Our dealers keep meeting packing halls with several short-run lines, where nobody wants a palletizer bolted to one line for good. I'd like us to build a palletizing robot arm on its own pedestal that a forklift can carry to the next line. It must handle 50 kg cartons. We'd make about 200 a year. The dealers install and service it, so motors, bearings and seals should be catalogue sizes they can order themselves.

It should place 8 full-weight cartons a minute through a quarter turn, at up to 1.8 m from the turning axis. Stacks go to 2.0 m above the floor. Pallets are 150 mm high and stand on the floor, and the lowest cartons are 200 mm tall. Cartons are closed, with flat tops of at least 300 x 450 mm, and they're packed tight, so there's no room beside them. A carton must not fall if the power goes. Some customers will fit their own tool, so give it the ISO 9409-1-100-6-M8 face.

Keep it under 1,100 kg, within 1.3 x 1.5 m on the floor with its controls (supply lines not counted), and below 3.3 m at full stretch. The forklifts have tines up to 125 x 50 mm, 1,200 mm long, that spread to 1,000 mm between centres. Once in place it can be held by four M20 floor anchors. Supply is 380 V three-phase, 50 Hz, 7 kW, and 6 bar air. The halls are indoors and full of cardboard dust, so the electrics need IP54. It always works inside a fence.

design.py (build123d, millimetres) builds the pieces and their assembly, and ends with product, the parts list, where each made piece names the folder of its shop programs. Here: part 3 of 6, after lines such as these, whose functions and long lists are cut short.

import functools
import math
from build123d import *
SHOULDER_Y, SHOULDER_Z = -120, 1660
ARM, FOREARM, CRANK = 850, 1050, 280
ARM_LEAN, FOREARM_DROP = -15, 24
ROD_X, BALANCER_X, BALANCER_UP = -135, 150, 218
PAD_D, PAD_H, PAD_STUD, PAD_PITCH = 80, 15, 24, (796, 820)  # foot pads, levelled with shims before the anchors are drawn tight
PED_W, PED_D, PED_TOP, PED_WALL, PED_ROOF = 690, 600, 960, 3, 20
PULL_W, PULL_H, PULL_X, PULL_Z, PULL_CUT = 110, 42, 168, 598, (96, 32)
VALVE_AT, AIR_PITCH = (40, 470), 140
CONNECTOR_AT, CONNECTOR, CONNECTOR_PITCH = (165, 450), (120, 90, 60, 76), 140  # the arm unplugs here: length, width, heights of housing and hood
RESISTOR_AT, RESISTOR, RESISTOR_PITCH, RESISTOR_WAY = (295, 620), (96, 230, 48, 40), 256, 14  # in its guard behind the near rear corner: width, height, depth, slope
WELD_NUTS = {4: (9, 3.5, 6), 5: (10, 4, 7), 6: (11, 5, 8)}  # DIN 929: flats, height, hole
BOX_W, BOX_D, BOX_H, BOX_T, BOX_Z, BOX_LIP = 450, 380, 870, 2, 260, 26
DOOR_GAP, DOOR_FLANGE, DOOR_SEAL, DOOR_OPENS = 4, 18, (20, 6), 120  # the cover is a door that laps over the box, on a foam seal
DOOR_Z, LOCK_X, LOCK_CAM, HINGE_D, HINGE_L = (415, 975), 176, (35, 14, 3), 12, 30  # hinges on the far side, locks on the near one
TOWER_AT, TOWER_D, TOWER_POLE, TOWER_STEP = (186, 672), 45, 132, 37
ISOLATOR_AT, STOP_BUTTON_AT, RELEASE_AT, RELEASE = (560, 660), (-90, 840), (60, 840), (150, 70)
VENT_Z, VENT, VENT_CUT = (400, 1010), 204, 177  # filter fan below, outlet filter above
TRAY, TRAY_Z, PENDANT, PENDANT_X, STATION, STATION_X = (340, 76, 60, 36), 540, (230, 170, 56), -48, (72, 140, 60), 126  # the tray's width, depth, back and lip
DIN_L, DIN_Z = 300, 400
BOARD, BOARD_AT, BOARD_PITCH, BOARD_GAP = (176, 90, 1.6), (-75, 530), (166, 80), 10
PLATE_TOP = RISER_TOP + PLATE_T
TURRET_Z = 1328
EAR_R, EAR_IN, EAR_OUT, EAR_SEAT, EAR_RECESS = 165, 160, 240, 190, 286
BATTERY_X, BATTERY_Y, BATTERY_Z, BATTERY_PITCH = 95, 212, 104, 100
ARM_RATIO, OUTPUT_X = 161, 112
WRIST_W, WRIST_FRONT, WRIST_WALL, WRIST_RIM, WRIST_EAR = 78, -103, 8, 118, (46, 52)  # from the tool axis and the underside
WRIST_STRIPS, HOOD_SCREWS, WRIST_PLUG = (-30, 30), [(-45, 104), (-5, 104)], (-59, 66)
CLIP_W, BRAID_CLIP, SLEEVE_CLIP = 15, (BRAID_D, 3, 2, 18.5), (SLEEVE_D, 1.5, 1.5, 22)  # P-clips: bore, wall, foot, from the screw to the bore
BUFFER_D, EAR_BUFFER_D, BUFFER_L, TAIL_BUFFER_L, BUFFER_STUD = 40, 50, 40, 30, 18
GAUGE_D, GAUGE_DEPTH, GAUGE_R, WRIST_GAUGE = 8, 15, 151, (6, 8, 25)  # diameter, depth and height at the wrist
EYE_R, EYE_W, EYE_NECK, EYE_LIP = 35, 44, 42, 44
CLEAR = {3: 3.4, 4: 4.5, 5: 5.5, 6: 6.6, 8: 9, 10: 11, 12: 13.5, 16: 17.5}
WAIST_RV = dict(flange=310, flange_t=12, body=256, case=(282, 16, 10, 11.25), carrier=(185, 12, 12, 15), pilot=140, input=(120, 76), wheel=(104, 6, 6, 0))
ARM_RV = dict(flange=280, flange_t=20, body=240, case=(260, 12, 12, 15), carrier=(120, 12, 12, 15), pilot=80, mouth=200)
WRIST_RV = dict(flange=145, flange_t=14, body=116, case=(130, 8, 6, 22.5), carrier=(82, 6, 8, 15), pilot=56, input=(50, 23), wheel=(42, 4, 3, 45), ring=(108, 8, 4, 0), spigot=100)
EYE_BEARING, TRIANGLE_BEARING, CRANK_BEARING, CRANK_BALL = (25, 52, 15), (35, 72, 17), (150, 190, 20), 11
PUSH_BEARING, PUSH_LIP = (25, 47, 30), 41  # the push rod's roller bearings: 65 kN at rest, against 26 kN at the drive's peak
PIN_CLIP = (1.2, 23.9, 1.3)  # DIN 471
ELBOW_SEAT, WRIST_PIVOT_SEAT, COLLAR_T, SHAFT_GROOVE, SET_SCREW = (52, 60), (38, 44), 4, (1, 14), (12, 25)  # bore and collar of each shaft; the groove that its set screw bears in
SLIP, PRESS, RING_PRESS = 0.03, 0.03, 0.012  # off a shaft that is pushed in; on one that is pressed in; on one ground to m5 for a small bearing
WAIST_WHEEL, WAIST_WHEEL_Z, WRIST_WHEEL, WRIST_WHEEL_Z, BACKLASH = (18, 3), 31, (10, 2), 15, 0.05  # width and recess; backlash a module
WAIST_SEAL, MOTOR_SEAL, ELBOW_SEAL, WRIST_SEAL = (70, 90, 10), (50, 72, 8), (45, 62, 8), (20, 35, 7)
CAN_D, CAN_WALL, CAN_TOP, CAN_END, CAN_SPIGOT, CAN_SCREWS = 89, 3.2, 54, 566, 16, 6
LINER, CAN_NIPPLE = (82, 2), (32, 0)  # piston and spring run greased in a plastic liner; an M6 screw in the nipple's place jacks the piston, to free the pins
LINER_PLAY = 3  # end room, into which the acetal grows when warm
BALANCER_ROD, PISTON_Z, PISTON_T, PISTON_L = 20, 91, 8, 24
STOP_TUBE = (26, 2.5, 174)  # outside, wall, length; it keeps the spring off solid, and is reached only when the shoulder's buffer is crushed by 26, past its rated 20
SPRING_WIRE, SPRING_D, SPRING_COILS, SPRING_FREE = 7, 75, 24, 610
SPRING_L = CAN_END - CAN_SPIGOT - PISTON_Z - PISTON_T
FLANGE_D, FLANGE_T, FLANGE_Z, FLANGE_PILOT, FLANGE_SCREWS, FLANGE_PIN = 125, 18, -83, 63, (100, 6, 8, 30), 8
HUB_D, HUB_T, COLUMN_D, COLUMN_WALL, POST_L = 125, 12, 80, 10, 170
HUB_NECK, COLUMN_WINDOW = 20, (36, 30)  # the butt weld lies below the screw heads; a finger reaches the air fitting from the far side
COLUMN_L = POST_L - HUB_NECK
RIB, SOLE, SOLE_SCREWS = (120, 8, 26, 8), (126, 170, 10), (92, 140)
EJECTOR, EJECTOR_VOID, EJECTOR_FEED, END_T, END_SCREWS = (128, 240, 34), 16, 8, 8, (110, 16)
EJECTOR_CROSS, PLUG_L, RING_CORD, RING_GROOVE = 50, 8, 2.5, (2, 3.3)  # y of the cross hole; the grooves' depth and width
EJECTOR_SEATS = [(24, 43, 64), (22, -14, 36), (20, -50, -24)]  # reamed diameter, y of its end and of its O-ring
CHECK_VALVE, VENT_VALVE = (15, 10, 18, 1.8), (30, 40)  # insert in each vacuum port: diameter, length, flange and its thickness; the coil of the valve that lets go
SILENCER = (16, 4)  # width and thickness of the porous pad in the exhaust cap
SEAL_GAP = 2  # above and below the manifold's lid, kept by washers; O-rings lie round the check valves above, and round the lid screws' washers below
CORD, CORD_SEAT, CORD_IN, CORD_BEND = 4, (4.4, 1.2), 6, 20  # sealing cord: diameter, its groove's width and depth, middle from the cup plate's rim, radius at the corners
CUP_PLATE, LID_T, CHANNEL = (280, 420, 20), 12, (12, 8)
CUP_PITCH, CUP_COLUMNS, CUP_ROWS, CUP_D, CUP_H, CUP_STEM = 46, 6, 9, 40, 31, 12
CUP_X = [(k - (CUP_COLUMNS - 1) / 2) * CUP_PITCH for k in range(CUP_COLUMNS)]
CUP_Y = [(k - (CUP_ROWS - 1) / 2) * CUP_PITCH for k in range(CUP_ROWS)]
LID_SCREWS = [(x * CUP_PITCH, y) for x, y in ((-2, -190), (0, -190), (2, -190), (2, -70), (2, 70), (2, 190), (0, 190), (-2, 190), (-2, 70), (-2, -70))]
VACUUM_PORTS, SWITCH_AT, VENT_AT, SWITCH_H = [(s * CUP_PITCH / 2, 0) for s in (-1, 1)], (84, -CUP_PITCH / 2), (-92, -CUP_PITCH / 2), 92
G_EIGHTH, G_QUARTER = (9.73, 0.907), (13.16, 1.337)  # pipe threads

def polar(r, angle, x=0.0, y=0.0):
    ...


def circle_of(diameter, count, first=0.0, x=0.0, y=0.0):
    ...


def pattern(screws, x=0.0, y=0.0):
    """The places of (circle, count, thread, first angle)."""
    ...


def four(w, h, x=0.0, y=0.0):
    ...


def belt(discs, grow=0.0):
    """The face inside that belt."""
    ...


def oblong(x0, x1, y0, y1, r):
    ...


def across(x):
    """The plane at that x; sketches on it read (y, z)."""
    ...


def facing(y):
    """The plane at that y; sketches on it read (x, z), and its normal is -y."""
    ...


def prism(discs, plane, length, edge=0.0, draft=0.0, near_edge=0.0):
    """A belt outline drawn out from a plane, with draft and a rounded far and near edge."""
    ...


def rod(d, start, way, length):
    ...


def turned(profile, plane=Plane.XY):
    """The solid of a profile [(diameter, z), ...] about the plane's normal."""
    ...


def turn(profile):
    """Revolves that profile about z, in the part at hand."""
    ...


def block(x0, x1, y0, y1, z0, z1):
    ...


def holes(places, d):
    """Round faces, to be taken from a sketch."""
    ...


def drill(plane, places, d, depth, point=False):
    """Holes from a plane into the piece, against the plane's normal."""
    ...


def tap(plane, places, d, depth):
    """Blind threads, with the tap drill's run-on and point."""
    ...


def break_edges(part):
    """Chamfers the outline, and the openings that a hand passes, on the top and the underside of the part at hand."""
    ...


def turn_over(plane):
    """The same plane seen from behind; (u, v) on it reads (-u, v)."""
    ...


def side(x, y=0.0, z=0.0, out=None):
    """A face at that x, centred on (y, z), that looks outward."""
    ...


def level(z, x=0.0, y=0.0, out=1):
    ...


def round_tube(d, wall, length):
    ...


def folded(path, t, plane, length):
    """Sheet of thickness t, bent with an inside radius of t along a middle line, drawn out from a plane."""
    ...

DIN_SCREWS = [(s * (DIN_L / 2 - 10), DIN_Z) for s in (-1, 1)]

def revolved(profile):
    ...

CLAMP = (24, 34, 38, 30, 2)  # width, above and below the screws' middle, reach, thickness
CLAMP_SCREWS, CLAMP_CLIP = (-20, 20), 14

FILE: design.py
@functools.cache
def make_harness_clamp():
    """An angle on the forearm's side; a P-clip under its foot holds the sleeve, or a customer's hose."""
    w, up, down, reach, t = CLAMP
    with BuildPart() as p:
        add(folded([(t / 2, up), (t / 2, -down), (reach, -down)], t, level(-w / 2), w))
        drill(across(t), [(y, 0) for y in CLAMP_SCREWS], CLEAR[5], t)
        drill(facing(-down - t / 2), [(CLAMP_CLIP, 0)], CLEAR[6], t)
    return p.part


HOOD_T, HOOD_TOP, HOOD_Y, HOOD_FAR, HOOD_FOOT, HOOD_SLOPE, HOOD_LIP = 2, 188, (-88, 8), -64, 94, 38, 46
HOOD_KNEE = WRIST_W + HOOD_T / 2 - HOOD_SLOPE
HOOD_WING = [(HOOD_KNEE + x, HOOD_TOP - z) for x, z in ((-6, HOOD_LIP), (HOOD_SLOPE, HOOD_LIP), (HOOD_SLOPE, HOOD_SLOPE), (6, 6), (-6, 6))]  # the lip runs on before the shoulder


@functools.cache
def make_hood():
    """Shields the wrist motor: a leg on the housing's near wall, a sloping shoulder, a roof and a lip in front."""
    x, z = WRIST_W + HOOD_T / 2, HOOD_TOP - HOOD_T / 2
    front = HOOD_Y[0] - 2 * HOOD_T
    with BuildPart() as p:
        add(folded([(x, HOOD_FOOT), (x, z - HOOD_SLOPE), (HOOD_KNEE, z), (HOOD_FAR, z)], HOOD_T, facing(HOOD_Y[1]), HOOD_Y[1] - HOOD_Y[0]))
        add(folded([(HOOD_Y[0] + 1, z), (front, z), (front, HOOD_TOP - HOOD_LIP)], HOOD_T, across(HOOD_FAR), HOOD_WING[0][0] - HOOD_FAR))
        with BuildSketch(facing(front + HOOD_T / 2)):
            Polygon(*HOOD_WING, align=None)
        extrude(amount=HOOD_T)
        drill(across(WRIST_W + HOOD_T), HOOD_SCREWS, 6, HOOD_T)
    return p.part


# ================================================================ balancer
CAN_BORE, PISTON_D, SPRING_PILOT = CAN_D - 2 * CAN_WALL, LINER[0] - 2 * LINER[1] - 0.6, SPRING_D - 2 * SPRING_WIRE - 2
CAN_HEAD = [(0, EYE_NECK), (CAN_D - 8, EYE_NECK), (CAN_D, EYE_NECK + 4), (CAN_D, CAN_TOP), (CAN_BORE - 0.4, CAN_TOP), (CAN_BORE - 0.4, CAN_TOP + 3), (0, CAN_TOP + 3)]
CAN_FOOT = [(23, CAN_END - CAN_SPIGOT), (CAN_BORE - 2.4, CAN_END - CAN_SPIGOT), (CAN_BORE - 0.4, CAN_END - CAN_SPIGOT + 1), (CAN_BORE - 0.4, CAN_END), (CAN_D, CAN_END), (CAN_D, CAN_END + 7), (CAN_D - 2, CAN_END + 8),
            (72, CAN_END + 8), (66, CAN_END + 4), (24, CAN_END + 4), (23, CAN_END + 3.5)]
CAN_SCREW_PLANES = [Plane((*polar(CAN_D / 2, 30 + 360 * k / CAN_SCREWS), CAN_END - CAN_SPIGOT / 2), z_dir=(*polar(1, 30 + 360 * k / CAN_SCREWS), 0)) for k in range(CAN_SCREWS)]
PISTON = [(16.2, PISTON_Z), (PISTON_D - 2, PISTON_Z), (PISTON_D, PISTON_Z + 1), (PISTON_D, PISTON_Z + PISTON_T), (SPRING_PILOT, PISTON_Z + PISTON_T), (SPRING_PILOT, PISTON_Z + PISTON_L - 3),
          (SPRING_PILOT - 6, PISTON_Z + PISTON_L), (16.2, PISTON_Z + PISTON_L)]
LINER_L = CAN_END - CAN_SPIGOT - CAN_HEAD[-1][1] - LINER_PLAY
ELBOW = polar(ARM, 90 + ARM_LEAN, SHOULDER_Y, SHOULDER_Z)
BALANCER_FOOT = (SHOULDER_Y, SHOULDER_Z + BALANCER_UP)
BALANCER_L = math.dist(ELBOW, BALANCER_FOOT)
ROD_TIP, ROD_ROOT = PISTON_Z - 22, round(BALANCER_L - EYE_NECK)
SPRING_ROD = [(0, ROD_TIP), (13, ROD_TIP), (16, ROD_TIP + 1.5), (16, PISTON_Z + PISTON_L), (BALANCER_ROD - 1, PISTON_Z + PISTON_L), (BALANCER_ROD - 0.05, PISTON_Z + PISTON_L + 2), (BALANCER_ROD - 0.05, ROD_ROOT), (0, ROD_ROOT)]


@functools.cache
def make_balancer_tube():
    with BuildPart() as p:
        turn([(CAN_BORE, CAN_TOP), (CAN_D, CAN_TOP), (CAN_D, CAN_END), (CAN_BORE, CAN_END)])
        for plane in CAN_SCREW_PLANES:
            drill(plane.offset(1), [(0, 0)], CLEAR[5], CAN_WALL + 2)
    return p.part


@functools.cache
def make_balancer_head():
    with BuildPart() as p:
        turn(CAN_HEAD)
        drill(level(CAN_TOP + 3), [CAN_NIPPLE], 6, CAN_TOP)
    return p.part


@functools.cache
def make_balancer_liner():
    return round_tube(*LINER, LINER_L)


@functools.cache
def make_balancer_foot():
    with BuildPart() as p:
        turn(CAN_FOOT)
        for plane in CAN_SCREW_PLANES:
            tap(plane.offset(-CAN_WALL - 0.2), [(0, 0)], 5, 10)
    return p.part


@functools.cache
def make_piston():
    return revolved(PISTON)


@functools.cache
def make_spring_rod():
    return revolved(SPRING_ROD)


@functools.cache
def make_stop_tube():
    return round_tube(*STOP_TUBE)


@functools.cache
def make_balancer_spring():
    return round_tube(SPRING_D, SPRING_WIRE, SPRING_L)


# ================================================================ tool flange and gripper
TOOL_FLANGE = [(FLANGE_PILOT + 1, 0), (FLANGE_D - 2, 0), (FLANGE_D, 1), (FLANGE_D, FLANGE_T), (WRIST_RV["pilot"] + 1, FLANGE_T), (WRIST_RV["pilot"], FLANGE_T - 0.5), (WRIST_RV["pilot"], FLANGE_T - 5),
               (23, FLANGE_T - 5), (23, 6), (FLANGE_PILOT, 6), (FLANGE_PILOT, 0.5)]
FLANGE_PIN_AT = [(FLANGE_SCREWS[0] / 2, 0)]
COLUMN_BORE, NECK_END = COLUMN_D - 2 * COLUMN_WALL, -HUB_T - HUB_NECK
# the neck is bevelled for a full butt weld, which its spigot backs, and the post is anodised after welding; the weld that fills the bevel is left out
GRIPPER_HUB = [(30, -HUB_T), (COLUMN_BORE - 8, -HUB_T - 6), (COLUMN_BORE - 8, NECK_END - 5), (COLUMN_BORE - 1.4, NECK_END - 5), (COLUMN_BORE - 0.4, NECK_END - 4.5), (COLUMN_BORE - 0.4, NECK_END), (COLUMN_BORE + 4, NECK_END),
               (COLUMN_D, NECK_END + 8), (COLUMN_D, -HUB_T - 3), (COLUMN_D + 5, -HUB_T), (HUB_D - 2, -HUB_T), (HUB_D, 1 - HUB_T), (HUB_D, -1), (HUB_D - 2, 0),
               (FLANGE_PILOT - SLIP, 0), (FLANGE_PILOT - SLIP, 4.5), (FLANGE_PILOT - 1, 5), (30, 5)]
FLANGE_GAUGE = side(-FLANGE_D / 2, 0, FLANGE_T / 2)
COLUMN_HOLE_Z = 70


@functools.cache
def make_tool_flange():
    under = level(0, out=-1)
    with BuildPart() as p:
        turn(TOOL_FLANGE)
        drill(level(FLANGE_T), pattern(WRIST_RV["carrier"]), CLEAR[8], FLANGE_T)
        drill(level(8.5), pattern(WRIST_RV["carrier"]), 14, 8.5)
        drill(under, pattern(FLANGE_SCREWS), 8, FLANGE_T)
        drill(under, FLANGE_PIN_AT, FLANGE_PIN, FLANGE_T)
        drill(FLANGE_GAUGE, [(0, 0)], *WRIST_GAUGE[:2], True)
    return p.part


@functools.cache
def make_gripper_hub():
    with BuildPart() as p:
        turn(GRIPPER_HUB)
        drill(level(0), pattern(FLANGE_SCREWS), CLEAR[8], HUB_T)
        drill(level(0), FLANGE_PIN_AT, FLANGE_PIN + 0.05, HUB_T)
    return p.part


@functools.cache
def make_gripper_column():
    with BuildPart() as p:
        add(round_tube(COLUMN_D, COLUMN_WALL, COLUMN_L))
        drill(across(COLUMN_D / 2), [(0, COLUMN_HOLE_Z)], 10, 2 * COLUMN_WALL)  # the vacuum switch's lead
        drill(side(-COLUMN_D / 2), [(0, COLUMN_WINDOW[1])], COLUMN_WINDOW[0], COLUMN_D / 2)
    return p.part


@functools.cache
def make_gripper_rib():
    height, top, foot, t = RIB
    with BuildPart() as p:
        with BuildSketch():
            Polygon((0, 0), (foot, 0), (foot, 10), (top, height), (0, height), align=None)
        extrude(amount=t)
    return p.part


@functools.cache
def make_gripper_sole():
    with BuildPart() as p:
        with BuildSketch():
            RectangleRounded(*SOLE[:2], 8)
            add(holes([(0, 0)], 44) + holes(four(*SOLE_SCREWS), CLEAR[8]), mode=Mode.SUBTRACT)
        extrude(amount=SOLE[2])
    return p.part


EJECTOR_BORES = [(x, 0) for x, _ in VACUUM_PORTS]
EJECTOR_FACES = [turn_over(facing(EJECTOR[1] / 2)), facing(-EJECTOR[1] / 2), side(EJECTOR[0] / 2, EJECTOR_CROSS)]  # feed end, exhaust end, mouth of the cross hole
CROSS_DEPTH, PLUG_THREAD = (EJECTOR[0] + CUP_PITCH) / 2, PLUG_L + 3


@functools.cache
def make_ejector_body():
    """An extrusion along y, about its own middle: an air feed between two voids, which are reamed from the rear for the cartridges."""
    w, length, h = EJECTOR
    mouth_d, (last, end, _) = EJECTOR_SEATS[0][0], EJECTOR_SEATS[-1]
    steps = [(mouth_d + 2, length / 2), (mouth_d, length / 2 - 1), *(at for d, y, _ in EJECTOR_SEATS for at in ((d, y), (d - 2, y - 0.6))), (last - 6, end - 1.8)]
    with BuildPart() as p:
        with BuildSketch(Plane.XZ):
            RectangleRounded(w, h, 2)
            add(holes(EJECTOR_BORES, EJECTOR_VOID) + holes([(0, 0)], EJECTOR_FEED), mode=Mode.SUBTRACT)
        extrude(amount=length / 2, both=True)
        for x, _ in EJECTOR_BORES:
            add(turned([(0, length / 2), *steps, (0, steps[-1][1])], Plane((x, 0, 0), z_dir=(0, 1, 0))), mode=Mode.SUBTRACT)
        drill(level(h / 2), four(*SOLE_SCREWS), CLEAR[8], h)
        drill(level(h / 2), [(0, 0)], G_QUARTER[0], 9)
        drill(level(h / 2), [(0, 0)], 11.8, h / 2, True)
        drill(level(-h / 2, out=-1), VACUUM_PORTS, 12, h / 2)
        drill(EJECTOR_FACES[2], [(0, 0)], 8.8, CROSS_DEPTH)
        for face in EJECTOR_FACES:
            drill(face, [(0, 0)], G_EIGHTH[0], PLUG_THREAD)
            drill(face, [(0, 0)], 8.8, PLUG_THREAD + 3, True)
        for end in EJECTOR_FACES[:2]:
            tap(end, four(*END_SCREWS), 5, 14)
    return p.part


def end_plate(cuts):
    with BuildPart() as p:
        with BuildSketch():
            RectangleRounded(EJECTOR[0], EJECTOR[2], 2)
            add(holes(four(*END_SCREWS), CLEAR[5]) + cuts, mode=Mode.SUBTRACT)
        extrude(amount=END_T)
    return p.part


@functools.cache
def make_exhaust_cap():
    return end_plate([belt([(x, y, SILENCER[0] / 2) for x, y in EJECTOR_BORES])])


@functools.cache
def make_feed_cap():
    """Keeps the cartridges on their shoulders."""
    return end_plate([])


def cord_loop(width):
    """The sealing cord's way round the cup plate's rim, in the sketch at hand."""
    w, length, _ = CUP_PLATE
    for out, mode in ((width, Mode.ADD), (-width, Mode.SUBTRACT)):
        RectangleRounded(w - 2 * CORD_IN + out, length - 2 * CORD_IN + out, CORD_BEND + out / 2, mode=mode)


@functools.cache
def make_sealing_cord():
    """Round cord with glued ends, drawn square and as it lies squeezed under the lid."""
    with BuildPart() as p:
        with BuildSketch():
            cord_loop(CORD)
        extrude(amount=CORD_SEAT[1] + SEAL_GAP)
    return p.part


def lid(t, rim_screws, screws, switch):
    with BuildPart() as p:
        with BuildSketch():
            RectangleRounded(*CUP_PLATE[:2], 4)
            add(holes(VACUUM_PORTS, CHECK_VALVE[0]) + holes(LID_SCREWS, rim_screws) + holes(four(*SOLE_SCREWS), screws) + holes([SWITCH_AT, VENT_AT], switch), mode=Mode.SUBTRACT)
        extrude(amount=t)
    return p.part


@functools.cache
def make_manifold_lid():
    with BuildPart() as p:
        add(lid(LID_T, CLEAR[6], 8, G_EIGHTH[0]))
        break_edges(p)
    return p.part


CUPS = [(x, y) for x in CUP_X for y in CUP_Y]

@functools.cache
def make_cup_plate():
    """A channel over each column of cups, and one across them; the sealing cord's groove runs round them all."""
    w, length, t = CUP_PLATE
    with BuildPart() as p:
        with BuildSketch():
            RectangleRounded(w, length, 4)
            add(holes(CUPS, G_EIGHTH[0]) + holes(LID_SCREWS, 6), mode=Mode.SUBTRACT)
        extrude(amount=t)
        break_edges(p)
        with BuildSketch(Plane.XY.offset(t)):
            with Locations(*[(x, 0) for x in CUP_X]):
                SlotCenterToCenter(2 * CUP_Y[-1], CHANNEL[0], rotation=90)
            with Locations((0, SWITCH_AT[1])):
                SlotCenterToCenter(2 * CUP_X[-1], CHANNEL[0])
        extrude(amount=-CHANNEL[1], mode=Mode.SUBTRACT)
        with BuildSketch(Plane.XY.offset(t)):
            cord_loop(CORD_SEAT[0])
        extrude(amount=-CORD_SEAT[1], mode=Mode.SUBTRACT)
    return p.part


# ================================================================ bought parts, to their catalogue sizes
CAP_HEADS = {3: (5.5, 2.5), 4: (7, 3), 5: (8.5, 4), 6: (10, 5), 8: (13, 6), 10: (16, 8), 12: (18, 10), 16: (24, 14)}  # ISO 4762: head, key
BUTTON_HEADS = {4: (7.6, 2.2, 2.5), 5: (9.5, 2.75, 3), 6: (10.5, 3.3, 4)}  # ISO 7380: head, height, key


def hexagon(flats, z0, z1):
    corners = circle_of(flats / math.cos(math.pi / 6), 6)
    return Solid.extrude(Face(Wire.make_polygon([(x, y, z0) for x, y in corners])), (0, 0, z1 - z0))


@functools.cache
def make_screw(kind, d, length):
    tip = [(0, -length), (0.8 * d, -length), (d, 0.1 * d - length)]
    if kind == "ISO4762":
        (head, key), top = CAP_HEADS[d], d
        rest = [(d, 0), (head, 0), (head, 0.9 * d), (head - 0.2 * d, d), (0, d)]
    elif kind == "ISO7380":
        head, top, key = BUTTON_HEADS[d]
        rest = [(d, 0), (head, 0), (head, 0.15 * top), (0.82 * head, 0.6 * top), (0.5 * head, top), (0, top)]
    else:
        key, top = 0.6 * d, 0
        rest = [(d, -0.62 * d), (2.24 * d, 0), (0, 0)]
    with BuildPart() as p:
        turn(tip + rest)
        add(hexagon(key, top - 0.42 * d, top), mode=Mode.SUBTRACT)
    return p.part


@functools.cache
def make_ring(inside, outside, height):
    """Washers, sleeves and buffers."""
    return revolved([(inside, 0), (outside, 0), (outside, height), (inside, height)])


@functools.cache
def make_dowel(d, length):
    return revolved([(0, 0), (d - 1, 0), (d, 1), (d, length - 1), (d - 1, length), (0, length)])


@functools.cache
def make_nut(d, flats, height):
    with BuildPart() as p:
        add(hexagon(flats, 0, height))
        drill(level(height), [(0, 0)], d, height)
    return p.part


@functools.cache
def make_lock_nut(d, flats, metal, height):
    with BuildPart() as p:
        add(make_nut(d, flats, metal))
        turn([(d, metal), (0.94 * flats, metal), (0.8 * flats, height), (d, height)])
    return p.part


@functools.cache
def make_weld_nut(d):
    """Its collar centres it in the sheet's hole."""
    flats, height, hole = WELD_NUTS[d]
    with BuildPart() as p:
        add(make_nut(d, flats, height))
        turn([(d, -0.6), (hole - 0.2, -0.6), (hole - 0.2, 0), (d, 0)])
    return p.part


STUD_FOOT, LUG_RING, LUG_END = 0.8, 0.8, 22


@functools.cache
def make_earth_stud():
    return revolved([(0, 0), (7.5, 0), (7.5, STUD_FOOT), (6, STUD_FOOT), (6, 12), (0, 12)])


@functools.cache
def make_earth_lug():
    with BuildPart() as p:
        add(prism([(0, 0, 6), (12, 0, 2.5)], level(0), LUG_RING))
        add(rod(6, (10, 0, 3), (1, 0, 0), LUG_END - 10))
        drill(level(LUG_RING), [(0, 0)], 6.4, LUG_RING)
    return p.part


@functools.cache
def make_flange_nut(d, flats, flange):
    """DIN 6923."""
    with BuildPart() as p:
        add(make_nut(d, flats, d))
        turn([(d, 0), (flange, 0), (flange, 0.17 * d), (0.9 * flats, 0.36 * d), (d, 0.36 * d)])
    return p.part


def make_box_stud():
    return revolved([(0, -35), (8.8, -35), (10, -34.4), (10, 0), (0, 0)])


def fitting(flats, height, thread, reach, top=None, way=0):
    """A hexagon on z = 0 with its thread toward -z, a profile above it, and a way through."""
    with BuildPart() as p:
        add(hexagon(flats, 0, height))
        turn([(0, -reach), (thread, -reach), (thread, 0), (0, 0)])
        if top:
            turn([(0, height), *((d, height + z) for d, z in top), (0, height + top[-1][1])])
        if way:
            drill(level(200), [(0, 0)], way, 400)
    return p.part


@functools.cache
def make_gland(way):
    return fitting(40, 8, 32, 12, [(38, 0), (38, 16), (33, 22)], way)


@functools.cache
def make_grease_nipple():
    return fitting(7, 3, 6, 5.5, [(4.5, 0), (4.5, 3), (6.5, 4.5), (6.5, 6), (4, 7.5)], 1.5)


@functools.cache
def make_drain_plug():
    return fitting(10, 4, 6, 6)


@functools.cache
def make_air_socket():
    return fitting(24, 7, 16, 9, [(22, 0), (22, 12), (18, 14)], 9)


@functools.cache
def make_field_socket():
    return fitting(19, 4, 16, 9, [(15, 0), (15, 10)])


def make_pendant_socket():
    return fitting(30, 4, 25, 10, [(23, 0), (23, 18)])


@functools.cache
def make_air_fitting():
    return fitting(17, 14, G_QUARTER[0], 8, [(16, 0), (16, 8)], 10)


@functools.cache
def make_vacuum_switch():
    """With its plug."""
    return fitting(14, 8, G_EIGHTH[0], 7, [(16, 0), (16, 48), (12, 50), (12, 54), (15, 54), (15, 74), (8, SWITCH_H - 8)])


def make_grommet():
    """z = 0 lies on the column's outside."""
    return revolved([(5.2, -COLUMN_WALL - 2.5), (11, -COLUMN_WALL - 2.5), (12, -COLUMN_WALL - 0.6), (10, -COLUMN_WALL - 0.6), (10, 0), (15, 0), (14, 2), (5.2, 2)])


@functools.cache
def make_standoff():
    with BuildPart() as p:
        add(fitting(5.5, BOARD_GAP, 3, 6))
        drill(level(BOARD_GAP), [(0, 0)], 3, 6)
    return p.part


@functools.cache
def make_foot_pad():
    with BuildPart() as p:
        turn([(0, 0), (PAD_D, 0), (PAD_D, PAD_H - 3), (PAD_D - 6, PAD_H), (PAD_STUD, PAD_H), (PAD_STUD, PAD_H + PAD_STUD), (0, PAD_H + PAD_STUD)])
    return p.part


@functools.cache
def make_cup_stem():
    with BuildPart() as p:
        add(hexagon(17, -CUP_STEM, 0))
        turn([(0, -CUP_STEM - 7), (8, -CUP_STEM - 7), (8, 0), (G_EIGHTH[0], 0), (G_EIGHTH[0], 7.5), (0, 7.5)])
        drill(level(8), [(0, 0)], 4, 40)
    return p.part


@functools.cache
def make_cup():
    outside = [(22, 0), (24, -6), (37, -12), (37, -15), (26, -21), (CUP_D, -CUP_H)]
    inside = [(CUP_D - 4, -CUP_H), (21, -21), (32, -13.5), (18, -7), (8, -7), (8, 0)]
    return revolved([(d, z - CUP_STEM) for d, z in outside + inside])


@functools.cache
def make_ejector():
    """A multi-stage cartridge along z, closed at the top: a waist for the feed above its nozzle, and one for the suction below it."""
    top, end, feed, (depth, width) = EJECTOR[1] / 2, EJECTOR_SEATS[-1][1], EJECTOR_CROSS, RING_GROOVE
    rear, middle, nose = (d - 0.1 for d, _, _ in EJECTOR_SEATS)
    with BuildPart() as p:
        turn([(12, end - 0.3), (nose - 2, end - 0.3), (nose, end + 0.7), (nose, -16), (15, -16), (15, 16), (middle, 16), (middle, feed - 6), (15, feed - 6), (15, feed + 6), (rear, feed + 6), (rear, top),
              (0, top), (0, feed + 6), (8, feed + 4), (8, feed - 8), (3, feed - 20), (7, 20), (7, -20)])
        for d, _, z in EJECTOR_SEATS:
            add(turned([(d - 2 * depth, z - width / 2), (d, z - width / 2), (d, z + width / 2), (d - 2 * depth, z + width / 2)]), mode=Mode.SUBTRACT)
        drill(across(10), [(0, -10), (0, 10), (0, feed)], 6, 20)
    return p.part


RING_BORES = [d - 2 * RING_GROOVE[0] for d, _, _ in EJECTOR_SEATS]


@functools.cache
def make_pipe_plug():
    """DIN 906; its taper is left out"""
    with BuildPart() as p:
        turn([(0, -PLUG_L), (G_EIGHTH[0] - 1.2, -PLUG_L), (G_EIGHTH[0], 0.6 - PLUG_L), (G_EIGHTH[0], 0), (0, 0)])
        add(hexagon(5, -4, 0), mode=Mode.SUBTRACT)
    return p.part


@functools.cache
def make_check_valve():
    """Its flange lies on z = 0; the disc stands open against its bridge."""
    d, length, flange, t = CHECK_VALVE
    with BuildPart() as p:
        turn([(8, -length), (d - 1, -length), (d + PRESS, 1 - length), (d + PRESS, 0), (flange, 0), (flange, t), (d - 2, t), (d - 2, 3 - length), (8, 3 - length)])
        add([rod(9.5, (0, 0, -4), (0, 0, 1), 1.5), block(-1, 1, 0.5 - d / 2, d / 2 - 0.5, -2.5, 0)])
    return p.part


def make_vent_valve():
    d, length = VENT_VALVE
    return fitting(17, 8, G_EIGHTH[0], 7, [(d, 0), (d, length - 2), (d - 4, length)])


@functools.cache
def make_eye_bolt():
    """DIN 580 M20; its ring lies along x, in line with the slings."""
    with BuildPart() as p:
        turn([(0, -30), (20, -30), (20, 0), (40, 0), (34, 10), (20, 14), (0, 14)])
        add(Solid.make_torus(28, 8, Plane((0, 0, 36), z_dir=(0, 1, 0))))
    return p.part


@functools.cache
def make_buffer(d, length):
    return revolved([(0, -BUFFER_STUD), (8, -BUFFER_STUD), (8, 0), (d, 0), (d, length - 3), (d - 6, length), (0, length)])


def make_silencer():
    with BuildPart() as p:
        with BuildSketch():
            SlotCenterToCenter(CUP_PITCH, SILENCER[0] - 0.1)
        extrude(amount=SILENCER[1])
    return p.part


@functools.cache
def make_set_screw():
    """ISO 4026."""
    d, length = SET_SCREW
    with BuildPart() as p:
        turn([(0, -length), (0.9 * d, -length), (d, 0.05 * d - length), (d, 0), (0, 0)])
        add(hexagon(d / 2, -0.8 * d, 0), mode=Mode.SUBTRACT)
    return p.part


@functools.cache
def make_p_clip(clip):
    """Its foot lies on z = 0 and the harness runs along y."""
    d, wall, foot, offset = clip
    middle, half = (offset, -CLIP_W / 2, d / 2 + wall), CLIP_W / 2
    with BuildPart() as p:
        add([block(-half, offset, -half, half, 0, foot), rod(d + 2 * wall - 0.2, middle, (0, 1, 0), CLIP_W)])
        add(rod(d - 0.2, middle, (0, 1, 0), CLIP_W), mode=Mode.SUBTRACT)
        drill(level(foot), [(0, 0)], CLEAR[6], foot)
    return p.part


def make_pin_clip():
    t, groove, _ = PIN_CLIP
    with BuildPart() as p:
        with BuildSketch():
            with Locations((0, 0.6)):
                Circle(groove / 2 + 2.4)
            with Locations((0, -groove / 2 - 1.2)):
                Rectangle(12.2, 6)
            Circle(groove / 2, mode=Mode.SUBTRACT)
            with Locations((0, -groove / 2)):
                Rectangle(4.2, 12, mode=Mode.SUBTRACT)
            add(holes([(s * 4.1, -groove / 2 - 2) for s in (-1, 1)], 2), mode=Mode.SUBTRACT)
        extrude(amount=t)
    return p.part


@functools.cache
def make_inner_ring(size):
    d, outside, width = size
    return make_ring(d, d + 0.32 * (outside - d), width)


@functools.cache
def make_outer_ring(size):
    """With the balls and seals."""
    d, outside, width = size
    inside, rim = d + 0.32 * (outside - d) + 0.1, outside - 0.3 * (outside - d)
    return revolved([(inside, 0.4), (rim, 0.4), (rim, 0), (outside - 0.6, 0), (outside, 0.3), (outside, width - 0.3), (outside - 0.6, width), (rim, width), (rim, width - 0.4), (inside, width - 0.4)])


def make_crank_ring(inner):
    """A ring of the crank's bearing: the row of balls is drawn with the outer one, and runs in the inner one's groove."""
    d, outside, _ = CRANK_BEARING
    with BuildPart() as p:
        add(make_inner_ring(CRANK_BEARING) if inner else make_outer_ring(CRANK_BEARING))
        with Locations((0, 0, CRANK_BEARING[2] / 2)):
            Torus((d + outside) / 4, CRANK_BALL / 2 + 0.04 * inner, mode=Mode.SUBTRACT if inner else Mode.ADD)
    return p.part


def make_roller_ring(inner):
    """A ring of the push rod's bearing: the inner one's flanges locate the rollers, which are drawn with the outer one."""
    d, outside, width = PUSH_BEARING
    rim, gap = (d, 0) if inner else (outside, 0.04)
    return revolved([(rim, 0), (rim, width), *((x + 2 * gap, z) for x, z in ((35, width), (35, width - 3 - gap), (30, width - 3 - gap), (30, 3 + gap), (35, 3 + gap), (35, 0)))])


def raceway(size, z):
    return 2 * (z - size[9]) * math.tan(math.radians(size[7]))


@functools.cache
def make_taper_cup(size):
    """Its back lies on z = 0."""
    outside, width = size[1], size[4]
    return revolved([(raceway(size, 0) + 0.08, 0), (outside - 2, 0), (outside, 1), (outside, width), (raceway(size, width) + 0.08, width)])


@functools.cache
def make_taper_cone(size):
    """The inner ring with its rollers as one cone; its back lies at the bearing's whole width."""
    d, _, whole, width, _, roller = size[:6]
    low, high = whole - 0.87 * width, whole - 0.19 * width
    rib = raceway(size, high) - 1.3 * roller
    return revolved([(d, whole - width), (d + 8, whole - width), (d + 8, low), (raceway(size, low), low), (raceway(size, high), high), (rib, high), (rib, whole), (d + 2, whole), (d, whole - 1)])


@functools.cache
def make_circlip(clip):
    t, groove, _ = clip
    with BuildPart() as p:
        with BuildSketch():
            Circle(groove / 2)
            with Locations((0, -0.9)):
                Circle(groove / 2 - 3.9, mode=Mode.SUBTRACT)
            with Locations((0, 3.6 - groove / 2)):
                Rectangle(18, 5)
            Circle(groove / 2, mode=Mode.INTERSECT)
            with Locations((0, -groove / 2)):
                Rectangle(7.6, 16, mode=Mode.SUBTRACT)
            add(holes([(s * 6.3, 4 - groove / 2) for s in (-1, 1)], 2.5), mode=Mode.SUBTRACT)
        extrude(amount=t)
    return p.part


@functools.cache
def make_lip_seal(size):
    """Its air side lies on z = 0."""
    d, outside, w = size
    return revolved([(d + 0.44 * w, 0), (outside, 0), (outside, w), (outside - 3, w), (outside - 3, 0.25 * w), (d + 0.7 * w, 0.25 * w), (d + 0.7 * w, 0.95 * w), (d + 0.46 * w, 0.95 * w), (d, 0.72 * w), (d + 0.4 * w, 0.28 * w)])


@functools.cache
def make_o_ring(inside, cord):
    with BuildPart() as p:
        Torus((inside + cord) / 2, cord / 2)
    return p.part


@functools.cache
def make_bush():
    return revolved([(BALANCER_ROD, -15), (23, -15), (23, 0), (30, 0), (30, 1.5), (BALANCER_ROD, 1.5)])


KEY_SEAT, GEAR_FLOOR = {6: 3.5, 8: 5}, 9  # depth of a keyseat by the key's height, DIN 6885; from the shaft's end to the head of its screw


def key_shape(motor):
    """The key as it sits in the motor's shaft, on +x."""
    (d, length), (w, h, long) = motor["shaft"], motor["key"]
    middle, depth = -(length + motor["collar"]) / 2, KEY_SEAT[h]
    return prism([(0, middle - (long - w) / 2, w / 2), (0, middle + (long - w) / 2, w / 2)], across(d / 2 - depth), h)


def make_key(motor):
    with BuildPart() as p:
        add(key_shape(motor))
    return p.part


def plug_knee(motor, encoder):
    """The corner of a motor's angled plug, its diameter and its length from there."""
    k = motor["frame"] / 180
    z, d = (motor["body"] + motor["cap"][1] / 2 - 3 * k, 22 * k) if encoder else (0.55 * motor["body"], 40 * k)
    return Vector(0, -motor["plugs"][encoder], z), d, 16 + d


def make_motor(motor):
    """The flange's face lies on z = 0 and the shaft points to -z; the sockets for power and encoder stand on -y."""
    # their keyed plugs are drawn on them
    half, length, (cap, cap_l), k = motor["frame"] / 2, motor["body"], motor["cap"], motor["frame"] / 180
    corners = circle_of(motor["circle"], 4, 45)
    with BuildPart() as p:
        add(prism(oblong(-half, half, -half, half, 0.36 * half), level(0), motor["flange"]))
        with BuildSketch(Plane.XY.offset(motor["flange"])) as stator:
            Rectangle(2 * half - 2, 2 * half - 2)
            chamfer(stator.vertices(), 0.44 * half)
            add(holes(corners, 2.5 * motor["screw"]), mode=Mode.SUBTRACT)
        extrude(amount=length - motor["flange"] - 20 * k)
        with BuildSketch(Plane.XY.offset(length - 20 * k)) as end_cover:
            Rectangle(2 * half - 5, 2 * half - 5)
            chamfer(end_cover.vertices(), 0.52 * half)
        extrude(amount=20 * k)
        add([turned([(0, 0), (12 * k, 0), (12 * k, 2 * k), (8 * k, 4 * k), (0, 4 * k)], level(length, *at)) for at in circle_of(1.66 * half, 8, 22.5)])
        turn([(0, -3), (motor["pilot"] - 1 - SLIP, -3), (motor["pilot"] - SLIP, -2.5), (motor["pilot"] - SLIP, 0), (cap, 0), (cap, length + cap_l - 8 * k), (cap - 16 * k, length + cap_l), (0, length + cap_l)])
        add(block(-24 * k, 24 * k, -half - 8 * k, 2 - half, 0.55 * length - 24 * k, 0.55 * length + 24 * k))
        for knee, d, reach in (plug_knee(motor, encoder) for encoder in (False, True)):
            add([rod(d, (0, 0, knee.Z), (0, -1, 0), d / 2 - knee.Y), rod(0.9 * d, knee, motor["outlet"], reach)])
        drill(level(motor["flange"]), corners, CLEAR[motor["screw"]], motor["flange"])
        add(turned([(0, -3), (motor["shaft"][0] + 7, -3), (motor["shaft"][0] + 7, 19), (half + 1, 19), (half + 1, length - 29), (0, length - 29)]), mode=Mode.SUBTRACT)
    return p.part


def make_rotor(motor):
    (d, length), half = motor["shaft"], motor["frame"] / 2
    with BuildPart() as p:
        turn([(0, -length), (d - 1, -length), (d, 0.5 - length), (d, -motor["collar"]), (d + 6, -motor["collar"]), (d + 6, 20), (half, 20), (half, motor["body"] - 30), (0, motor["body"] - 30)])
        add(key_shape(motor), mode=Mode.SUBTRACT)
        drill(level(-length, out=-1), [(0, 0)], motor["end"], 2.5 * motor["end"])
    return p.part


def make_input_gear(adapter_l, motor):
    """Sold with the reducer, and bored for the motor; in the motor's coordinates."""
    (d, length), (w, h, _), top, tip = motor["shaft"], motor["key"], -motor["collar"], -adapter_l - 70
    floor = -length - GEAR_FLOOR
    with BuildPart() as p:
        turn([(d, top), (MOTOR_SEAL[0], top), (MOTOR_SEAL[0], floor + 4), (MOTOR_SEAL[0] - 4, floor), (30, floor), (30, tip), (14, tip), (14, floor), (CLEAR[8], floor), (CLEAR[8], -length - 1), (d, -length - 1)])
        add(block(0, d / 2 + h - KEY_SEAT[h] + 0.3, -w / 2, w / 2, -length, top), mode=Mode.SUBTRACT)
    return p.part


def reducer_case(profile, rv, top, ports):
    with BuildPart() as p:
        turn(profile)
        drill(level(top), pattern(rv["case"]), CLEAR[rv["case"][2]], rv["flange_t"])
        for plane in ports:
            drill(plane, [(0, 0)], 6, 7)
    return p.part


def port(rv, angle, z):
    """A grease port in a reducer's case."""
    return Plane((*polar(rv["body"] / 2, angle), z), z_dir=(*polar(1, angle), 0))


WAIST_DRAIN, ARM_PORTS, WRIST_PORTS = port(WAIST_RV, 112.5, 40), [port(ARM_RV, a, 27) for a in (-20, -55)], [port(WRIST_RV, a, -38) for a in (90, 135)]
CARRIER_TOP = TURRET_Z - PLATE_TOP


def make_waist_case():
    body, flange, t = WAIST_RV["body"], WAIST_RV["flange"], WAIST_RV["flange_t"]
    return reducer_case([(222, -10), (body - 1, -10), (body - SLIP, -9), (body - SLIP, 0), (flange, 0), (flange, t), (body, t), (body, CARRIER_TOP - 6), (222, CARRIER_TOP - 6), (222, 50), (208, 50), (208, 20), (222, 20)],
                        WAIST_RV, t, [WAIST_DRAIN])


def make_waist_carrier():
    inside, pilot = WAIST_RV["input"][0] + 1, WAIST_RV["pilot"] - SLIP
    with BuildPart() as p:
        turn([(inside, -8), (221.8, -8), (221.8, 19.9), (207, 19.9), (207, 50.1), (221.8, 50.1), (221.8, CARRIER_TOP), (pilot, CARRIER_TOP), (pilot, CARRIER_TOP + 4), (pilot - 2, CARRIER_TOP + 5), (inside, CARRIER_TOP + 5)])
        add(turned(input_bearing(WAIST_RV, 60, 0.03)), mode=Mode.SUBTRACT)
        drill(level(CARRIER_TOP), pattern(WAIST_RV["carrier"]), 12, 24)
    return p.part


def input_bearing(rv, z, grow=0.0):
    """The input shaft's own bearing, as a collar; grown, its seat in the carrier."""
    inside, outside = rv["input"][0] - 2, rv["input"][0] + 8 + 2 * grow
    return [(inside, z - 4 - grow), (outside, z - 4 - grow), (outside, z + 4 + grow), (inside, z + 4 + grow)]


def input_shaft(rv, bottom, top, bearing):
    outside, inside = rv["input"]
    with BuildPart() as p:
        turn([(inside, bottom), (outside - SLIP, bottom), (outside - SLIP, top), (inside, top)])
        turn(input_bearing(rv, bearing))
        drill(level(top), pattern(rv["wheel"]), rv["wheel"][2], 14)
    return p.part


def make_waist_input():
    return input_shaft(WAIST_RV, -8, CARRIER_TOP + WAIST_WHEEL_Z + WAIST_WHEEL[1], 60)


SEAT_Z = EAR_SEAT - OUTPUT_X
CASE_TOP = SEAT_Z + ARM_RV["flange_t"]


@functools.cache
def make_arm_case():
    """z = 0 is the carrier's output face; there are grease ports for either hand."""
    body, flange, mouth = ARM_RV["body"] - SLIP, ARM_RV["flange"], ARM_RV["mouth"]
    return reducer_case([(204.2, 6), (body - 2, 6), (body, 7), (body, SEAT_Z), (flange, SEAT_Z), (flange, CASE_TOP), (mouth, CASE_TOP), (mouth, 88.1), (204.2, 88.1), (204.2, 58), (190, 58), (190, 32), (204.2, 32)],
                        ARM_RV, CASE_TOP, ARM_PORTS)


@functools.cache
def make_arm_carrier():
    pilot = ARM_RV["pilot"] - SLIP
    with BuildPart() as p:
        turn([(0, -6), (pilot - 2, -6), (pilot, -5), (pilot, 0), (204, 0), (204, 31.9), (189, 31.9), (189, 58.1), (204, 58.1), (204, 88), (56, 88), (56, 56), (32, 56), (32, 20), (0, 20)])
        drill(level(88), pattern(ARM_RV["carrier"]), CLEAR[12], 88)
        drill(level(88), pattern(ARM_RV["carrier"]), 20, 13)
    return p.part


OUTPUT_Z = FLANGE_Z + FLANGE_T


def make_wrist_case():
    """With the heads of the screws that hold its seal's ring."""
    body, flange, t, spigot = WRIST_RV["body"], WRIST_RV["flange"], WRIST_RV["flange_t"], WRIST_RV["spigot"] - SLIP
    with BuildPart() as p:
        add(reducer_case([(100.2, -56), (body, -56), (body, -t), (flange, -t), (flange, 0), (spigot, 0), (spigot, 3), (spigot - 2, 4), (51, 4), (51, -4), (100.2, -4), (100.2, -22), (92, -22), (92, -36), (100.2, -36)],
                         WRIST_RV, 0, WRIST_PORTS))
        add([level(-56, *at, out=-1) * make_screw("ISO4762", 4, 8) for at in pattern(WRIST_RV["ring"])])
    return p.part


def make_wrist_carrier():
    pilot = WRIST_RV["pilot"] - SLIP
    with BuildPart() as p:
        turn([(23, OUTPUT_Z - 4), (pilot - 1, OUTPUT_Z - 4), (pilot, OUTPUT_Z - 3.5), (pilot, OUTPUT_Z), (100, OUTPUT_Z), (100, -36.1), (91, -36.1), (91, -21.9), (100, -21.9), (100, -5), (51, -5), (51, -51), (23, -51)])
        add(turned(input_bearing(WRIST_RV, -15, 0.03)), mode=Mode.SUBTRACT)
        drill(level(OUTPUT_Z, out=-1), [(x, -y) for x, y in pattern(WRIST_RV["carrier"])], 8, 14)
    return p.part


def make_wrist_input():
    return input_shaft(WRIST_RV, -50, WRIST_WHEEL_Z + WRIST_WHEEL[1], -15)


@functools.cache
def make_unit(size, fins=0):
    """A cabinet unit on z = 0, with a screw tab above and below and a row of plugs in front."""
    w, h, d = size
    with BuildPart() as p:
        add(prism(oblong(-w / 2, w / 2, -h / 2, h / 2, 3), level(0), d - 8))
        add(prism(oblong(-12, 12, -h / 2 - 15, h / 2 + 15, 3), level(0), 4))
        add([block(-0.3 * w, 0.3 * w, y - 0.1 * h, y + 0.1 * h, d - 8, d) for y in (-0.3 * h, 0, 0.3 * h)])
        for k in range(fins):
            add(block(w / 2 - 14, w / 2, -h / 2, h / 2, 12 + 14 * k, 20 + 14 * k), mode=Mode.SUBTRACT)
        drill(level(4), [(0, s * (h / 2 + 8)) for s in (-1, 1)], CLEAR[5], 4)
    return p.part


@functools.cache
def make_din_rail():
    """Top-hat rail 35 x 7.5, EN 60715."""
    outline = [(-17.5, 7.5), (-17.5, 6.5), (-13.5, 6.5), (-13.5, 0), (13.5, 0), (13.5, 6.5), (17.5, 6.5), (17.5, 7.5), (12.5, 7.5), (12.5, 1), (-12.5, 1), (-12.5, 7.5)]
    with BuildPart() as p:
        with BuildSketch(Plane.YZ):
            Polygon(*outline, align=None)
        extrude(amount=DIN_L / 2, both=True)
        drill(level(1), [(x, 0) for x, _ in DIN_SCREWS], CLEAR[5], 1)
    return p.part


@functools.cache
def make_din_unit(size):
    """Its sprung feet catch behind the rail's edges."""
    w, h, d = size
    with BuildPart() as p:
        add([block(-w / 2, w / 2, -h / 2, h / 2, 7.5, 0.7 * d), block(-w / 2, w / 2, -22, 22, 0.7 * d, d)])
        for s in (-1, 1):
            with BuildSketch(Plane.YZ):
                Polygon(*[(s * y, z) for y, z in [(17.5, 7.5), (17.5, 6.5), (16.9, 6.5), (18, 3), (19, 3), (19, 7.5)][::s]], align=None)
            extrude(amount=w / 2, both=True)
    return p.part


@functools.cache
def make_flush_pull():
    """It snaps into the panel; z = 0 is the panel's outer face."""
    w, h = PULL_CUT[0] / 2 - 0.2, PULL_CUT[1] / 2 - 0.2
    with BuildPart() as p:
        add(prism(oblong(-PULL_W / 2, PULL_W / 2, -PULL_H / 2, PULL_H / 2, 4), level(0), 2.5, 1))
        add(prism(oblong(-w, w, -h, h, 2), level(0), -22))
        for s in (-1, 1):
            with BuildSketch(Plane.YZ):
                Polygon(*[(s * y, z) for y, z in [(h, -PED_WALL), (h, -PED_WALL - 6), (h + 0.8, -PED_WALL)][::s]], align=None)
            extrude(amount=10, both=True)
        add(prism(oblong(1.5 - w, w - 1.5, 1.5 - h, h - 1.5, 2), level(3), -23.5), mode=Mode.SUBTRACT)
    return p.part


def flanged_unit(size, body, screws, d, t=4, front=None):
    """A panel unit: a flange on z = 0, its body behind the panel, and what stands out in front."""
    with BuildPart() as p:
        add(prism(oblong(-size[0] / 2, size[0] / 2, -size[1] / 2, size[1] / 2, 4), level(0), t))
        add([shape for shape in (body, front) if shape])
        drill(level(t), screws, CLEAR[d], t)
    return p.part


def make_brake_release():
    """A key, and a button for each brake."""
    w, h = RELEASE[0] / 2 - 14.5, RELEASE[1] / 2 - 14.5
    controls = Part() + [rod(d, (x, 0, 6), (0, 0, 1), height) for x, d, height in ((-46, 22, 10), (-16, 16, 5), (6, 16, 5), (28, 16, 5), (50, 16, 5))]
    return flanged_unit(RELEASE, prism(oblong(-w, w, -h, h, 3), level(0), -40), four(RELEASE[0] - 12, RELEASE[1] - 12), 4, 6, controls)


def mushroom(x, y, z):
    return turned([(0, 0), (28, 0), (28, 6), (20, 8), (20, 14), (38, 16), (38, 23), (28, 28), (0, 29)], level(z, x, y))


def make_pendant():
    """Its back lies on z = 0 and it stands on y = 0: screen, stop button and mode key in front, the enabling switch under the fingers at its side."""
    w, h, t = PENDANT
    with BuildPart() as p:
        add(prism(oblong(-w / 2, w / 2, 0, h, 18), level(0), t, 6))
        add(prism(oblong(16 - w / 2, w / 2 - 58, 44, h - 14, 2), level(t), -1.5), mode=Mode.SUBTRACT)
        add([mushroom(w / 2 - 30, h - 32, t), rod(20, (w / 2 - 30, h - 84, t), (0, 0, 1), 9), prism(oblong(60, 120, 12, 34, 6), across(2 - w / 2), -7, 2)])
    return p.part


def make_gate_station():
    """Stop button above, reset button below."""
    w, h, t = STATION
    with BuildPart() as p:
        add(prism(oblong(-w / 2, w / 2, 0, h, 6), level(0), t, 3))
        add([mushroom(0, h - 32, t), rod(28, (0, h - 82, t), (0, 0, 1), 10)])
    return p.part


def make_resistor():
    """In a slotted sheet guard with a screw tab above and below; its lead leaves through a bush in its back."""
    w, h, depth, slope = RESISTOR
    with BuildPart() as p:
        with BuildSketch(across(-w / 2)):
            Polygon((-h / 2, 0), (h / 2, 0), (h / 2 - slope, depth), (slope - h / 2, depth), align=None)
        extrude(amount=w)
        add([prism(oblong(-16, 16, -RESISTOR_PITCH / 2 - 9, RESISTOR_PITCH / 2 + 9, 3), level(0), 4), rod(RESISTOR_WAY - 0.4, (0, 0, 0), (0, 0, -1), 10)])
        add([block(12 - w / 2, w / 2 - 12, y - 2.5, y + 2.5, depth - 6, depth) for y in range(-60, 61, 15)], mode=Mode.SUBTRACT)
        drill(level(4), [(0, s * RESISTOR_PITCH / 2) for s in (-1, 1)], CLEAR[5], 4)
    return p.part


CONNECTOR_GLANDS = (-28, 28)  # power, signals


def make_connector_housing():
    """The cabinet's cables enter from below."""
    length, w, h, _ = CONNECTOR
    body = prism(oblong(-length / 2, length / 2, -w / 2, w / 2, 6), level(0), h) + [rod(42, (x, -w / 2, h / 2), (0, -1, 0), 26) for x in CONNECTOR_GLANDS]
    return flanged_unit((CONNECTOR_PITCH + 18, 40), None, [(s * CONNECTOR_PITCH / 2, 0) for s in (-1, 1)], 5, 4, body)


def make_connector_hood():
    """Latched on the housing; the arm's cables leave upward."""
    length, w, h, top = CONNECTOR
    with BuildPart() as p:
        add(prism(oblong(-length / 2, length / 2, -w / 2, w / 2, 6), level(h), top, 5))
        add([rod(42, (x, w / 2, h + top / 2), (0, 1, 0), 26) for x in CONNECTOR_GLANDS])
    return p.part


def make_hinge_post():
    """The lower half, about the pin: its foot lies on the box's side, and its finger stops the door's flange."""
    r = HINGE_D / 2
    with BuildPart() as p:
        turn([(0, -HINGE_L), (HINGE_D - 1, -HINGE_L), (HINGE_D - 1, 0), (7, 0), (7, 21), (5, 22), (0, 22)])
        add([block(-2, r + 2 * BOX_T, -24, -2, -HINGE_L, -1), Rot(0, 0, DOOR_OPENS) * block(0, r, 1, 13, -HINGE_L, -1)])
    return p.part


def make_hinge_leaf():
    """The upper half: its leaf lies on the door's flange."""
    with BuildPart() as p:
        add([rod(HINGE_D, (0, 0, 0), (0, 0, 1), HINGE_L), block(0, HINGE_D / 2, 0, DOOR_FLANGE - 2 * BOX_T, 0, HINGE_L)])
        drill(level(0, out=-1), [(0, 0)], 7.1, 23)
    return p.part


LOCK_GRIP, CAM_RAMP = DOOR_GAP + 2 * BOX_T, (5.5, 2.4)


def make_lock_barrel():
    """z = 0 lies on the door; the horn at its rear stops the cam at both ends of its quarter turn."""
    _, w, t = LOCK_CAM
    with BuildPart() as p:
        turn([(12.1, 0.1 - LOCK_GRIP), (w + 0.4, 0.1 - LOCK_GRIP), (w + 0.4, -LOCK_GRIP - t), (22, -LOCK_GRIP - t), (22, 0), (28, 0), (28, 4), (25, 6), (17, 6), (17, 0), (12.1, 0)])
        add(block(-w / 2, 20, -w / 2, 20, -LOCK_GRIP - t, 0.1 - LOCK_GRIP), mode=Mode.SUBTRACT)
    return p.part


def make_lock_spindle():
    """A square for the key in front, and one for the cam behind."""
    end = 0.3 - LOCK_GRIP - LOCK_CAM[2]
    with BuildPart() as p:
        turn([(0, -LOCK_GRIP), (12, -LOCK_GRIP), (12, 0), (16, 0), (16, 1.5), (0, 1.5)])
        add([block(-4, 4, -4, 4, 1.5, 6), block(-4, 4, -4, 4, end, -LOCK_GRIP)])
        drill(level(end, out=-1), [(0, 0)], 5, 10)
    return p.part


def make_lock_cam():
    """A ramp on each edge draws the door onto its seal."""
    (reach, w, t), (run, rise) = LOCK_CAM, CAM_RAMP
    with BuildPart() as p:
        add(prism([(0, 0, w / 2), (reach - w / 2, 0, w / 2)], level(-LOCK_GRIP), -t))
        add(block(-4.05, 4.05, -4.05, 4.05, -LOCK_GRIP - t, 0), mode=Mode.SUBTRACT)
        with BuildSketch(Plane.YZ.offset(w)):
            Polygon((w / 2 - run, -LOCK_GRIP), (w / 2, -LOCK_GRIP - rise), (w / 2, -LOCK_GRIP), align=None)
            mirror(about=Plane.YZ)
        extrude(amount=reach, mode=Mode.SUBTRACT)
    return p.part


def make_door_seal():
    """Drawn at its free thickness."""
    w, t = DOOR_SEAL
    with BuildPart() as p:
        with BuildSketch():
            RectangleRounded(BOX_W - 10, BOX_H - 10, w + 2)
            RectangleRounded(BOX_W - 10 - 2 * w, BOX_H - 10 - 2 * w, 2, mode=Mode.SUBTRACT)
        extrude(amount=t)
    return p.part


def make_isolator():
    knob = rod(44, (0, 0, 4), (0, 0, 1), 8) + block(-7, 7, -24, 24, 4, 30)
    return flanged_unit((64, 64), rod(49, (0, 0, 0), (0, 0, -1), 60), [(-24, -24), (24, 24)], 4, 6, knob)


def make_battery_box():
    return flanged_unit((BATTERY_PITCH + 16, 30), None, [(s * BATTERY_PITCH / 2, 0) for s in (-1, 1)], 5, 4, prism(oblong(-42, 42, -34, 34, 5), level(0), 92, 3))


@functools.cache
def make_vent(fan):
    """A louvred filter housing that snaps into the door; z = 0 is the door's outer face."""
    # the mat behind the louvres is left out
    half = VENT_CUT / 2 - 0.2
    with BuildPart() as p:
        add([prism(oblong(-VENT / 2, VENT / 2, -VENT / 2, VENT / 2, 6), level(0), 6, 2), prism(oblong(-half, half, -half, half, 2), level(0), -24)])
        for s in (-1, 1):
            with BuildSketch(Plane.YZ):
                Polygon(*[(s * y, z) for y, z in [(half, -BOX_T), (half, -BOX_T - 6), (half + 0.8, -BOX_T)][::s]], align=None)
            extrude(amount=15, both=True)
        add(prism(oblong(2 - half, half - 2, 2 - half, half - 2, 2), level(0), -22), mode=Mode.SUBTRACT)
        add([block(6 - half, half - 6, y - 4.5, y + 4.5, 0, 6) for y in range(-75, 76, 15)], mode=Mode.SUBTRACT)
        if fan:
            add(prism(oblong(-60, 60, -60, 60, 6), level(-24), -38))
            add(turned([(46, -62), (114, -62), (114, -22), (46, -22)]), mode=Mode.SUBTRACT)
            add([Rot(0, 0, a) * block(20, 58, -6, 6, -46, -38) for a in range(0, 360, 60)])
        else:
            add([block(x - 24, x + 24, 10 - half, half - 10, -24, -22) for x in (-54, 0, 54)], mode=Mode.SUBTRACT)
    return p.part


def make_stop_button():
    """Its thread of 22 passes through the cover; the contact blocks lie behind."""
    return revolved([(0, -46), (20, -46), (20, -12), (22, -12), (22, 0), (30, 0), (30, 8), (22, 10), (22, 18), (40, 20), (40, 27), (30, 32), (0, 33)])


def make_tower_foot():
    with BuildPart() as p:
        turn([(12, -5), (13.6, -5), (13.6, 0), (60, 0), (60, 4), (30, 4), (26, 22), (20, 22), (20, TOWER_POLE - 42), (TOWER_D, TOWER_POLE - 32), (TOWER_D, TOWER_POLE), (0, TOWER_POLE), (0, 60), (12, 60)])
        drill(level(4), circle_of(48, 3, 180), CLEAR[4], 4)
    return p.part


@functools.cache
def make_tower_lamp():
    return revolved([(0, 0), (TOWER_D - 6, 0), (TOWER_D - 6, 7), (TOWER_D, 7), (TOWER_D, TOWER_STEP), (0, TOWER_STEP)])


AIR_TABS, SERVICE_PORTS, SERVICE_SWITCH = [(0, s * AIR_PITCH / 2) for s in (-1, 1)], [(-95, 0, 40), (92, 0, 40)], (-78, -62, 40)
